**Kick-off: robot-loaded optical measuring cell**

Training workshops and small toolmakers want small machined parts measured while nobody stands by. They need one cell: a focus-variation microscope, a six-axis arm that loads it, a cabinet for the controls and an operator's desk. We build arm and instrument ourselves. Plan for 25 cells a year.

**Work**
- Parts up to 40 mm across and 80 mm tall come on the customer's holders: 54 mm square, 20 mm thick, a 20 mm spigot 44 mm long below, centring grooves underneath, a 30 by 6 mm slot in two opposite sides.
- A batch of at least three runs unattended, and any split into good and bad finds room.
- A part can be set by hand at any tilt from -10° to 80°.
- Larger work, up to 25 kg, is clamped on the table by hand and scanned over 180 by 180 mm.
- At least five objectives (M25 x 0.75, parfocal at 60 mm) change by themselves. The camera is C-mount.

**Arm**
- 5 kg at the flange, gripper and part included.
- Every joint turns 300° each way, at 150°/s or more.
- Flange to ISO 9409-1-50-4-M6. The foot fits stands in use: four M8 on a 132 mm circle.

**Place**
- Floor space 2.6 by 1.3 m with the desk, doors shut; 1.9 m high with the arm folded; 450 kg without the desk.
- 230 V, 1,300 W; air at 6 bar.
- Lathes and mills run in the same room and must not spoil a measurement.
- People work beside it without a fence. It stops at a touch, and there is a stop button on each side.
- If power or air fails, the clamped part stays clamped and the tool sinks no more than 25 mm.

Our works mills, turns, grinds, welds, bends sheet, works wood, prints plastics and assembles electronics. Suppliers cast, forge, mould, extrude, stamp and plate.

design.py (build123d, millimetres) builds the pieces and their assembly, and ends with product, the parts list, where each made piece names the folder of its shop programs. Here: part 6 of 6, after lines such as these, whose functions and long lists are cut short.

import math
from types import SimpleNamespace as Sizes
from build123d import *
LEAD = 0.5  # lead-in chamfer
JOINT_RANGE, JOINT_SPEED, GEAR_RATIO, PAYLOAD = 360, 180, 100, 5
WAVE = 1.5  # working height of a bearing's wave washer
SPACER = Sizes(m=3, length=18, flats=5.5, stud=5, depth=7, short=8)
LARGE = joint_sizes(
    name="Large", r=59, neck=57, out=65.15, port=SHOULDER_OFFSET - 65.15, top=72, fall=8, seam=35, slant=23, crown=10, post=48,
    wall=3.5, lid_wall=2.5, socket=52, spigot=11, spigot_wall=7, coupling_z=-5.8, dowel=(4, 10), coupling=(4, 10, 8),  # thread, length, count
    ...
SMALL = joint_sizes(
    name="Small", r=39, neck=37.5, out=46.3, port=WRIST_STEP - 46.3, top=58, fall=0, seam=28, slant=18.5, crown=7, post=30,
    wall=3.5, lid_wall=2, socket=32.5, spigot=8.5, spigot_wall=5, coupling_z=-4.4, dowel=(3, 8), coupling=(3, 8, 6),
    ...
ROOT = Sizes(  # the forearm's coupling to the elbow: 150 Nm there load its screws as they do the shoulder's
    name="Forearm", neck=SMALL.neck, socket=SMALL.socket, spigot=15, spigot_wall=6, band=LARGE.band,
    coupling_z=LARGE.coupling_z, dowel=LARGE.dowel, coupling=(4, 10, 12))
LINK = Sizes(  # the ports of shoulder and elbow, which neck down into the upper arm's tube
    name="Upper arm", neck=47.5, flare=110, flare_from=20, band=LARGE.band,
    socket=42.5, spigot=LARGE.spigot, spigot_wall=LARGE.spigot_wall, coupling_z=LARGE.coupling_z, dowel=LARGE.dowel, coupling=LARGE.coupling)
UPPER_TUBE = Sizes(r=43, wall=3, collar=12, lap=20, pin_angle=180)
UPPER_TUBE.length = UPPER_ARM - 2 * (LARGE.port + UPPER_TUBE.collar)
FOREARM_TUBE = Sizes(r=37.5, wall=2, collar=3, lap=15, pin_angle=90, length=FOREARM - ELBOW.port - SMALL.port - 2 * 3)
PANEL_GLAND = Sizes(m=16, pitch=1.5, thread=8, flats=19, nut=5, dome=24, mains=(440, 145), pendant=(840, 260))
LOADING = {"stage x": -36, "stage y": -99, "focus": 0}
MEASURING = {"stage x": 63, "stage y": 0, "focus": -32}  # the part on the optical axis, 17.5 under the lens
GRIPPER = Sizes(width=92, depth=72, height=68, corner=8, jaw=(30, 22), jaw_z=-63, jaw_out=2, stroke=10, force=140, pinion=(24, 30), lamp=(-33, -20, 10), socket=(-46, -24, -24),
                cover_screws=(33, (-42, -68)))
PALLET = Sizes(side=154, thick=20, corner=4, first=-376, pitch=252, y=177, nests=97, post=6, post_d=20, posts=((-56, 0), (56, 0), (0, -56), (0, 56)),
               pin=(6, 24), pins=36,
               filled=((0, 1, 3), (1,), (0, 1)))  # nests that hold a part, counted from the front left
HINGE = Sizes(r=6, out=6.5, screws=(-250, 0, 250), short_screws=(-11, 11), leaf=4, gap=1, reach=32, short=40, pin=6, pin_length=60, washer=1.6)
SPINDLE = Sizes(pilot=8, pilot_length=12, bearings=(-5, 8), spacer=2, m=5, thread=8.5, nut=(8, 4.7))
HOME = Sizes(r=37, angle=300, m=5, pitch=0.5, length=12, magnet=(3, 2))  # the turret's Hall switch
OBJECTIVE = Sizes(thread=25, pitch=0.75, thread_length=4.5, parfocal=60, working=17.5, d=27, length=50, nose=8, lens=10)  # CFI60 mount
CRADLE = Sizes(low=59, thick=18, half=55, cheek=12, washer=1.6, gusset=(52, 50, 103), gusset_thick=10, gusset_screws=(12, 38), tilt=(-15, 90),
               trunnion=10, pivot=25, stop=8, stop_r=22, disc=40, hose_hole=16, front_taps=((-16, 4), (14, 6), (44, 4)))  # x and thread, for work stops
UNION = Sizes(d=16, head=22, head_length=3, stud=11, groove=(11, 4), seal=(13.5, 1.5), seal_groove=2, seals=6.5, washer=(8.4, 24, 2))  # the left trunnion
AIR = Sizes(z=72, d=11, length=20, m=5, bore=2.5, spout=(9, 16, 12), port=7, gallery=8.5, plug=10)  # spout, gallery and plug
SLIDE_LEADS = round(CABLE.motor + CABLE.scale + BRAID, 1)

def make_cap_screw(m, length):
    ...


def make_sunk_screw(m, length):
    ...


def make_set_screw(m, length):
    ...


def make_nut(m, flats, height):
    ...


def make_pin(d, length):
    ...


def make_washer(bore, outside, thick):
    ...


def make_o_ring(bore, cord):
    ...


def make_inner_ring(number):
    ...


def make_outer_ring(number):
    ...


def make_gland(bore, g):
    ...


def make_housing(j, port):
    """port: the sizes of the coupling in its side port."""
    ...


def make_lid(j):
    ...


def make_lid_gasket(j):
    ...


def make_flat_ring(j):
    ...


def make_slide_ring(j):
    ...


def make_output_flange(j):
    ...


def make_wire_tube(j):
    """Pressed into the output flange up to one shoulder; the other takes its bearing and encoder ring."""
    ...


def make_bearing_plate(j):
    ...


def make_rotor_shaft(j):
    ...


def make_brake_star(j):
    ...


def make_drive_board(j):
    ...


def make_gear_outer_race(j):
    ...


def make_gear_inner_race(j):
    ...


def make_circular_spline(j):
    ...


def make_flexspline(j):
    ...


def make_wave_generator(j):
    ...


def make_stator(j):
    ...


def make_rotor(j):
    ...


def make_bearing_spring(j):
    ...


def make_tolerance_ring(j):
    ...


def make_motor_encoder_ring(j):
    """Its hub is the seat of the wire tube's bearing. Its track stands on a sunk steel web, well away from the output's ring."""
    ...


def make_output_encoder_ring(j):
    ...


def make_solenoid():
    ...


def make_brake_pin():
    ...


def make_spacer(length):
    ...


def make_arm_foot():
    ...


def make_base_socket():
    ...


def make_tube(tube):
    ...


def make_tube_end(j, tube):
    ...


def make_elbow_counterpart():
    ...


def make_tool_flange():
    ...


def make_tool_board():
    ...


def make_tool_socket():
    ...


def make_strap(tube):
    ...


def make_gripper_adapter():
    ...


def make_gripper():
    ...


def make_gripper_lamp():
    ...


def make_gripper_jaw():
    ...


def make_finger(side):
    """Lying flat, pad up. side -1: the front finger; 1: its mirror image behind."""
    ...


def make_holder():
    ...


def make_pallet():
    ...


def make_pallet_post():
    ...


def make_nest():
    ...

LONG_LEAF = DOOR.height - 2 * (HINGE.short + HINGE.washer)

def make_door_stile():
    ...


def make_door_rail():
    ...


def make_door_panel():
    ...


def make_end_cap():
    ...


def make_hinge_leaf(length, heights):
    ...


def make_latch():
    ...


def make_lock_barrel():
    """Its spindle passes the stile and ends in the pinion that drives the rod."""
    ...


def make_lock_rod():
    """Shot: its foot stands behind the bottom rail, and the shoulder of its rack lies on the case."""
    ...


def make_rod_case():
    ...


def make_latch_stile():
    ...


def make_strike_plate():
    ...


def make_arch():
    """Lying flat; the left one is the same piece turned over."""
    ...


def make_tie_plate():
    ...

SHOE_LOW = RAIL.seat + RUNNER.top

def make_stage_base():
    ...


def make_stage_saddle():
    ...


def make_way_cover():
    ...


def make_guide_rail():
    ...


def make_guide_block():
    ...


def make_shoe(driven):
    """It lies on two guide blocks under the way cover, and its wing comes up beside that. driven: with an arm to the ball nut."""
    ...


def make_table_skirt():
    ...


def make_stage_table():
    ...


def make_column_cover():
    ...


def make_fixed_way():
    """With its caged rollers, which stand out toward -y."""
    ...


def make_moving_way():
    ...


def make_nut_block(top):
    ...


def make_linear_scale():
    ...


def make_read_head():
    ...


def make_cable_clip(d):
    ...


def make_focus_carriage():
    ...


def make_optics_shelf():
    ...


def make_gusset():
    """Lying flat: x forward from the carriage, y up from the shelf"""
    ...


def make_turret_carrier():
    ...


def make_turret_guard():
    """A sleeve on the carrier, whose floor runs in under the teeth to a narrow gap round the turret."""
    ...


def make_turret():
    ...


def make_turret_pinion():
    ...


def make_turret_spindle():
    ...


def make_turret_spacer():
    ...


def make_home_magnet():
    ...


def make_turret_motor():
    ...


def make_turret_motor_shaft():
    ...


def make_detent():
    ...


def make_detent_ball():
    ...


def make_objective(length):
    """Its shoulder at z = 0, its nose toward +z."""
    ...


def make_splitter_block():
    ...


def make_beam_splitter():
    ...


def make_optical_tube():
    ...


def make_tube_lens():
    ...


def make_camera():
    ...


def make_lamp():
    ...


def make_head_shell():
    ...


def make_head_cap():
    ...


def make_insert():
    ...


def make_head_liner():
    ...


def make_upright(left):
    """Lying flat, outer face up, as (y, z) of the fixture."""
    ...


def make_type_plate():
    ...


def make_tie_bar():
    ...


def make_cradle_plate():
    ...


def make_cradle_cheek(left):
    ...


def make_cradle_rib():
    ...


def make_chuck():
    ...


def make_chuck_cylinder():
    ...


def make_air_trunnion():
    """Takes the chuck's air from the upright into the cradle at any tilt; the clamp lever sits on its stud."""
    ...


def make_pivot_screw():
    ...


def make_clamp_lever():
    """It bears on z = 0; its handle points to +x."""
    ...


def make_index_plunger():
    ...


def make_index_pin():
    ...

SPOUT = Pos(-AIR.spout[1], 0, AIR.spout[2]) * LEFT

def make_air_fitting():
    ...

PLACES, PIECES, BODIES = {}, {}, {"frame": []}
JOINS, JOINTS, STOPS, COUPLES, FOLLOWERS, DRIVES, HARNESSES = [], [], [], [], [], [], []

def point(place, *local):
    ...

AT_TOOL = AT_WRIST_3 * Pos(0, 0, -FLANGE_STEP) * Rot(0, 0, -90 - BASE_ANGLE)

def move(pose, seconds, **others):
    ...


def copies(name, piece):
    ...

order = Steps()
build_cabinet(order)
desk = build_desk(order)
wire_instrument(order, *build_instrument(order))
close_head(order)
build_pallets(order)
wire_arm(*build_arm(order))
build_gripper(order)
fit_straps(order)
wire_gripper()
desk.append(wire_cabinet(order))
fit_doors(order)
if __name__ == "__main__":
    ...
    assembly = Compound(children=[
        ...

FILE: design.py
        *copies("Fixed way", make_fixed_way()),  # Fixed way
        *copies("Moving way", make_moving_way()),  # Moving way
        *copies("Set screw M5x8", make_set_screw(5, 8)),  # Set screw M5x8
        *copies("Cap screw M4x16", make_cap_screw(4, 16)),  # Cap screw M4x16
        *copies("Read head", make_read_head()),  # Read head
        *copies("Cap screw M3x12", make_cap_screw(3, 12)),  # Cap screw M3x12
        *copies("Column cover", make_column_cover()),  # Column cover
        *copies("Cap screw M3x6", make_cap_screw(3, 6)),  # Cap screw M3x6
        *copies("Arch", make_arch()),  # Arch
        *copies("Cap screw M8x50", make_cap_screw(8, 50)),  # Cap screw M8x50
        *copies("Tie plate", make_tie_plate()),  # Tie plate
        *copies("Stage base", make_stage_base()),  # Stage base
        *copies("Sunk screw M4x20", make_sunk_screw(4, 20)),  # Sunk screw M4x20
        *copies("Stage nut block", make_nut_block(SHOE_LOW)),  # Stage nut block
        *copies("Guide rail", make_guide_rail()),  # Guide rail
        *copies("Guide block", make_guide_block()),  # Guide block
        *copies("Drive shoe", make_shoe(driven=True)),  # Drive shoe
        *copies("Guide shoe", make_shoe(driven=False)),  # Guide shoe
        *copies("Stage saddle", make_stage_saddle()),  # Stage saddle
        *copies("Sunk screw M4x14", make_sunk_screw(4, 14)),  # Sunk screw M4x14
        *copies("Stage gland", make_gland(SLIDE_LEADS, PANEL_GLAND)),  # Stage gland
        *copies("Linear scale", make_linear_scale()),  # Linear scale
        *copies("Way cover", make_way_cover()),  # Way cover
        *copies("Stage table", make_stage_table()),  # Stage table
        *copies("Table skirt", make_table_skirt()),  # Table skirt
        *copies("Sunk screw M3x20", make_sunk_screw(3, 20)),  # Sunk screw M3x20
        *copies("Cradle plate", make_cradle_plate()),  # Cradle plate
        *copies("Cradle cheek", make_cradle_cheek(left=False)),  # Cradle cheek
        *copies("Index cheek", make_cradle_cheek(left=True)),  # Index cheek
        *copies("Air trunnion", make_air_trunnion()),  # Air trunnion
        *copies("Cradle fitting", make_air_fitting()),  # Cradle fitting
        *copies("Cap screw M5x16", make_cap_screw(5, 16)),  # Cap screw M5x16
        *copies("Cradle rib", make_cradle_rib()),  # Cradle rib
        *copies("Air seal", make_o_ring(*UNION.seal)),  # Air seal
        *copies("Cap screw M4x20", make_cap_screw(4, 20)),  # Cap screw M4x20
        *copies("Chuck", make_chuck()),  # Chuck
        *copies("Chuck cylinder", make_chuck_cylinder()),  # Chuck cylinder
        *copies("Cap screw M5x45", make_cap_screw(5, 45)),  # Cap screw M5x45
        *copies("Tie bar", make_tie_bar()),  # Tie bar
        *copies("Type plate", make_type_plate()),  # Type plate
        *copies("Cap screw M4x8", make_cap_screw(4, 8)),  # Cap screw M4x8
        *copies("Left upright", make_upright(left=True)),  # Left upright
        *copies("Cap screw M5x25", make_cap_screw(5, 25)),  # Cap screw M5x25
        *copies("Right upright", make_upright(left=False)),  # Right upright
        *copies("Friction washer", make_washer(UNION.d + LEAD, CRADLE.disc, CRADLE.washer)),  # Friction washer
        *copies("Pivot screw", make_pivot_screw()),  # Pivot screw
        *copies("Pin 8x24", make_pin(8, 24)),  # Pin 8x24
        *copies("Clamp lever", make_clamp_lever()),  # Clamp lever
        *copies("Lever washer", make_washer(*UNION.washer)),  # Lever washer
        *copies("Index plunger", make_index_plunger()),  # Index plunger
        *copies("Index pin", make_index_pin()),  # Index pin
        *copies("Set screw M10x10", make_set_screw(AIR.plug, AIR.plug)),  # Set screw M10x10
        *copies("Air fitting", make_air_fitting()),  # Air fitting
        *copies("Cap screw M5x40", make_cap_screw(5, 40)),  # Cap screw M5x40
        *copies("Focus carriage", make_focus_carriage()),  # Focus carriage
        *copies("Optics shelf", make_optics_shelf()),  # Optics shelf
        *copies("Gusset", make_gusset()),  # Gusset
        *copies("Head liner", make_head_liner()),  # Head liner
        *copies("Cap screw M4x10", make_cap_screw(4, 10)),  # Cap screw M4x10
        *copies("Turret carrier", make_turret_carrier()),  # Turret carrier
        *copies("Turret motor", make_turret_motor()),  # Turret motor
        *copies("Turret motor shaft", make_turret_motor_shaft()),  # Turret motor shaft
        *copies("Turret pinion", make_turret_pinion()),  # Turret pinion
        *copies("Set screw M3x4", make_set_screw(3, 4)),  # Set screw M3x4
        *copies("Set screw M4x6", make_set_screw(4, 6)),  # Set screw M4x6
        *copies("Detent", make_detent()),  # Detent
        *copies("Detent ball", make_detent_ball()),  # Detent ball
        *copies("Turret", make_turret()),  # Turret
        *copies("Turret spacer", make_turret_spacer()),  # Turret spacer
        *copies("Turret spindle", make_turret_spindle()),  # Turret spindle
        *copies("Turret spring", make_washer(6.2, 10, WAVE)),  # Turret spring
        *copies("Turret nut", make_nut(SPINDLE.m, *SPINDLE.nut)),  # Turret nut
        *copies("Turret guard", make_turret_guard()),  # Turret guard
        *copies("Home magnet", make_home_magnet()),  # Home magnet
        *copies("Home switch", make_pin(HOME.m, HOME.length)),  # Home switch
        *copies("Cap screw M6x25", make_cap_screw(6, 25)),  # Cap screw M6x25
        *copies("Cap screw M5x20", make_cap_screw(5, 20)),  # Cap screw M5x20
        *copies("Objective", make_objective(OBJECTIVE.length)),  # Objective
        *copies("Objective 10x", make_objective(OBJECTIVE.parfocal - OBJECTIVE.working)),  # Objective 10x
        *copies("Splitter block", make_splitter_block()),  # Splitter block
        *copies("Beam splitter", make_beam_splitter()),  # Beam splitter
        *copies("Lamp", make_lamp()),  # Lamp
        *copies("Optical tube", make_optical_tube()),  # Optical tube
        *copies("Tube lens", make_tube_lens()),  # Tube lens
        *copies("Cap screw M4x65", make_cap_screw(4, 65)),  # Cap screw M4x65
        *copies("Camera", make_camera()),  # Camera
        *copies("Cable clip 7.2 mm", make_cable_clip(7.2)),  # Cable clip 7.2 mm
        *copies("Cable clip 8.2 mm", make_cable_clip(8.2)),  # Cable clip 8.2 mm
        *copies("Cable clip 4 mm", make_cable_clip(4)),  # Cable clip 4 mm
        *copies("Head shell", make_head_shell()),  # Head shell
        *copies("Head cap", make_head_cap()),  # Head cap
        *copies("Insert", make_insert()),  # Insert
        *copies("Pallet", make_pallet()),  # Pallet
        *copies("Nest", make_nest()),  # Nest
        *copies("Pallet post", make_pallet_post()),  # Pallet post
        *copies("Pin 6x24", make_pin(*PALLET.pin)),  # Pin 6x24
        *copies("Holder with part", make_holder()),  # Holder with part
        *copies("Large housing", make_housing(LARGE, LARGE)),  # Large housing
        *copies("Upper arm housing", make_housing(LARGE, LINK)),  # Upper arm housing
        *copies("Large stator", make_stator(LARGE)),  # Large stator
        *copies("Large bearing spring", make_bearing_spring(LARGE)),  # Large bearing spring
        *copies("Bearing 6805 inner ring", make_inner_ring("6805")),  # Bearing 6805 inner ring
        *copies("Bearing 6805 outer ring", make_outer_ring("6805")),  # Bearing 6805 outer ring
        *copies("Large rotor shaft", make_rotor_shaft(LARGE)),  # Large rotor shaft
        *copies("Large rotor", make_rotor(LARGE)),  # Large rotor
        *copies("Large bearing plate", make_bearing_plate(LARGE)),  # Large bearing plate
        *copies("Large circular spline", make_circular_spline(LARGE)),  # Large circular spline
        *copies("Large gear outer race", make_gear_outer_race(LARGE)),  # Large gear outer race
        *copies("Large gear inner race", make_gear_inner_race(LARGE)),  # Large gear inner race
        *copies("Large flexspline", make_flexspline(LARGE)),  # Large flexspline
        *copies("Large wave generator", make_wave_generator(LARGE)),  # Large wave generator
        *copies("Cap screw M4x45", make_cap_screw(4, 45)),  # Cap screw M4x45
        *copies("Large output flange", make_output_flange(LARGE)),  # Large output flange
        *copies("Large wire tube", make_wire_tube(LARGE)),  # Large wire tube
        *copies("Large slide ring", make_slide_ring(LARGE)),  # Large slide ring
        *copies("Cap screw M5x14", make_cap_screw(5, 14)),  # Cap screw M5x14
        *copies("Large tolerance ring", make_tolerance_ring(LARGE)),  # Large tolerance ring
        *copies("Large brake star", make_brake_star(LARGE)),  # Large brake star
        *copies("Brake solenoid", make_solenoid()),  # Brake solenoid
        *copies("Brake pin", make_brake_pin()),  # Brake pin
        *copies("Cap screw M2x4", make_cap_screw(2, 4)),  # Cap screw M2x4
        *copies("Large motor encoder ring", make_motor_encoder_ring(LARGE)),  # Large motor encoder ring
        *copies("Bearing 6703 inner ring", make_inner_ring("6703")),  # Bearing 6703 inner ring
        *copies("Bearing 6703 outer ring", make_outer_ring("6703")),  # Bearing 6703 outer ring
        *copies("Large output encoder ring", make_output_encoder_ring(LARGE)),  # Large output encoder ring
        *copies("Board spacer", make_spacer(SPACER.length)),  # Board spacer
        *copies("Large drive board", make_drive_board(LARGE)),  # Large drive board
        *copies("Lid spacer", make_spacer(SPACER.short)),  # Lid spacer
        *copies("Small housing", make_housing(SMALL, SMALL)),  # Small housing
        *copies("Small stator", make_stator(SMALL)),  # Small stator
        *copies("Small bearing spring", make_bearing_spring(SMALL)),  # Small bearing spring
        *copies("Bearing 6803 inner ring", make_inner_ring("6803")),  # Bearing 6803 inner ring
        *copies("Bearing 6803 outer ring", make_outer_ring("6803")),  # Bearing 6803 outer ring
        *copies("Small rotor shaft", make_rotor_shaft(SMALL)),  # Small rotor shaft
        *copies("Small rotor", make_rotor(SMALL)),  # Small rotor
        *copies("Small bearing plate", make_bearing_plate(SMALL)),  # Small bearing plate
        *copies("Small circular spline", make_circular_spline(SMALL)),  # Small circular spline
        *copies("Small gear outer race", make_gear_outer_race(SMALL)),  # Small gear outer race
        *copies("Small gear inner race", make_gear_inner_race(SMALL)),  # Small gear inner race
        *copies("Small flexspline", make_flexspline(SMALL)),  # Small flexspline
        *copies("Small wave generator", make_wave_generator(SMALL)),  # Small wave generator
        *copies("Cap screw M3x35", make_cap_screw(3, 35)),  # Cap screw M3x35
        *copies("Small output flange", make_output_flange(SMALL)),  # Small output flange
        *copies("Small wire tube", make_wire_tube(SMALL)),  # Small wire tube
        *copies("Small slide ring", make_slide_ring(SMALL)),  # Small slide ring
        *copies("Small tolerance ring", make_tolerance_ring(SMALL)),  # Small tolerance ring
        *copies("Small brake star", make_brake_star(SMALL)),  # Small brake star
        *copies("Small motor encoder ring", make_motor_encoder_ring(SMALL)),  # Small motor encoder ring
        *copies("Bearing 6701 inner ring", make_inner_ring("6701")),  # Bearing 6701 inner ring
        *copies("Bearing 6701 outer ring", make_outer_ring("6701")),  # Bearing 6701 outer ring
        *copies("Small output encoder ring", make_output_encoder_ring(SMALL)),  # Small output encoder ring
        *copies("Small drive board", make_drive_board(SMALL)),  # Small drive board
        *copies("Pin 8x16", make_pin(8, 16)),  # Pin 8x16
        *copies("Arm foot", make_arm_foot()),  # Arm foot
        *copies("Base socket", make_base_socket()),  # Base socket
        *copies("Pin 4x10", make_pin(4, 10)),  # Pin 4x10
        *copies("Pin 3x8", make_pin(3, 8)),  # Pin 3x8
        *copies("Pin 3x6", make_pin(3, 6)),  # Pin 3x6
        *copies("Cap screw M8x40", make_cap_screw(8, 40)),  # Cap screw M8x40
        *copies("Sunk screw M4x10", make_sunk_screw(4, 10)),  # Sunk screw M4x10
        *copies("Large flat ring", make_flat_ring(LARGE)),  # Large flat ring
        *copies("Upper arm tube", make_tube(UPPER_TUBE)),  # Upper arm tube
        *copies("Upper arm tube end", make_tube_end(LINK, UPPER_TUBE)),  # Upper arm tube end
        *copies("Upper arm flat ring", make_flat_ring(LINK)),  # Upper arm flat ring
        *copies("Elbow counterpart", make_elbow_counterpart()),  # Elbow counterpart
        *copies("Forearm tube", make_tube(FOREARM_TUBE)),  # Forearm tube
        *copies("Forearm root", make_tube_end(ROOT, FOREARM_TUBE)),  # Forearm root
        *copies("Forearm flat ring", make_flat_ring(ROOT)),  # Forearm flat ring
        *copies("Forearm tube end", make_tube_end(SMALL, FOREARM_TUBE)),  # Forearm tube end
        *copies("Sunk screw M3x8", make_sunk_screw(3, 8)),  # Sunk screw M3x8
        *copies("Small flat ring", make_flat_ring(SMALL)),  # Small flat ring
        *copies("Tool flange", make_tool_flange()),  # Tool flange
        *copies("Tool board", make_tool_board()),  # Tool board
        *copies("Tool socket", make_tool_socket()),  # Tool socket
        *copies("Large lid gasket", make_lid_gasket(LARGE)),  # Large lid gasket
        *copies("Large lid", make_lid(LARGE)),  # Large lid
        *copies("Cap screw M3x8", make_cap_screw(3, 8)),  # Cap screw M3x8
        *copies("Small lid gasket", make_lid_gasket(SMALL)),  # Small lid gasket
        *copies("Small lid", make_lid(SMALL)),  # Small lid
        *copies("Gripper adapter", make_gripper_adapter()),  # Gripper adapter
        *copies("Pin 6x12", make_pin(6, 12)),  # Pin 6x12
        *copies("Cap screw M6x10", make_cap_screw(6, 10)),  # Cap screw M6x10
        *copies("Gripper", make_gripper()),  # Gripper
        *copies("Gripper rotor", make_pin(*GRIPPER.pinion)),  # Gripper rotor
        *copies("Gripper lamp", make_gripper_lamp()),  # Gripper lamp
        *copies("Gripper jaw", make_gripper_jaw()),  # Gripper jaw
        *copies("Front finger", make_finger(-1)),  # Front finger
        *copies("Rear finger", make_finger(1)),  # Rear finger
        *copies("Upper arm strap", make_strap(UPPER_TUBE)),  # Upper arm strap
        *copies("Forearm strap", make_strap(FOREARM_TUBE)),  # Forearm strap
        *copies("Cable clip 3.6 mm", make_cable_clip(3.6)),  # Cable clip 3.6 mm
        *copies("Cable clip 11.8 mm", make_cable_clip(11.8)),  # Cable clip 11.8 mm
        *copies("Door panel", make_door_panel()),  # Door panel
        *copies("Door rail", make_door_rail()),  # Door rail
        *copies("Door stile", make_door_stile()),  # Door stile
        *copies("End cap", make_end_cap()),  # End cap
        *copies("Strike plate", make_strike_plate()),  # Strike plate
        *copies("Door leaf", make_hinge_leaf(LONG_LEAF, HINGE.screws)),  # Door leaf
        *copies("Post leaf", make_hinge_leaf(HINGE.short, HINGE.short_screws)),  # Post leaf
        *copies("Hinge washer", make_washer(6.4, 12, HINGE.washer)),  # Hinge washer
        *copies("Pin 6x60", make_pin(6, 60)),  # Pin 6x60
        *copies("Latch stile", make_latch_stile()),  # Latch stile
        *copies("Latch", make_latch()),  # Latch
        *copies("Lock barrel", make_lock_barrel()),  # Lock barrel
        *copies("Rod case", make_rod_case()),  # Rod case
        *copies("Lock rod", make_lock_rod()),  # Lock rod
        *copies("Cap screw M5x60", make_cap_screw(5, 60)),  # Cap screw M5x60
    ])
    product = {
        "name": "Robot-loaded optical measuring cell",
        "yearly": 25,
        "pieces": PIECES,
        "bodies": BODIES,
        "joins": JOINS,  # the screws of arm, gripper and slides also get threadlocker, which is not listed
        "joints": JOINTS,
        "stops": STOPS,
        "couples": COUPLES,
        "followers": FOLLOWERS,
        "drives": DRIVES,
        "tools": [{"on": "Tool flange-1", "at": point(AT_TOOL), "payload_kg": PAYLOAD}],
        # 230 V, 6 A: mains cord, mains strip (switch and fuse), four cords to control box, instrument controller, monitor and fan.
        # 48 V, 6 A (peaks capped at 9 A), fused 8 A: control box, robot cable, base socket, then AWG18 from board to board as far as the elbow,
        # with RS-485 beside it. The wrists and the tool hang on the elbow board's J5, behind its 3 A fuse.
        # On each drive board: a three-phase bridge for the motor (J3), 12 V and a switch for the brake (J4), 3.3 V and both encoder chips.
        # 24 V, 0.6 A: tool board, tool socket, gripper lead, gripper (0.5 A); the board's two outputs open and close it.
        # 24 V and 5 V: instrument controller; stage x, stage y and focus harnesses to motors, read heads and focus brake;
        # head harness to turret motor, home switch, lamp and camera.
        # Stop buttons: in both side panels and on the pendant, two channels each to the control box's safety board. It cuts the 48 V
        # and, by the stop link, drops the instrument controller's relay, which cuts the 24 V of its four motors; all brakes then fall in.
        # Air, 6 bar: supply hose, valve (24 V from the control box), chuck hose, left upright, trunnion, cradle hose, release unit.
        # Without air the chuck stays shut.
        "harnesses": HARNESSES,
        "order": list(order),
        "beside": desk,  # the desk stands free on the floor, tied to the cell by its cables only
        "show": [
            move("drawn back", 0.6), move("over the nest", 0.8, **MEASURING), move("half in", 0.15), move("in the nest", 0.15),
            move("in the nest", 0.3, grip=GRIPPER.stroke), move("in the nest", 0.3, grip=0), move("half in", 0.15), move("over the nest", 0.15),
            move("drawn back", 1, turret=60, **LOADING), move("at the stage", 0.6), move("over the chuck", 0.3), move("half down", 0.15), move("in the chuck", 0.15),
            move("in the chuck", 0.3, grip=GRIPPER.stroke), move("in the chuck", 0.3, grip=0), move("half down", 0.15), move("over the chuck", 0.15),
            move("at the stage", 0.3), move("at the stage", 0.6, turret=0, **dict.fromkeys(LOADING, 0))],
        "carries": [{"on": ["Stage table-1"], "newtons": 300}, {"on": ["Desk shelf-2"], "newtons": 100}],
        "spec": {
            "grams": 390000,
            "volts": 230, "watts": 1300,
            "flows": [{"of": "air", "bar": 6, "bore": 2, "in": point(PLACES["Air fitting"][0] * SPOUT, 0, 0, -2),
                       "out": point(PLACES["Cradle fitting"][0] * SPOUT, 0, 0, -2)}],
            "mates": [["Tool flange-1", "PCD 50"], ["Arm foot-1", "PCD 132"]]},
    }
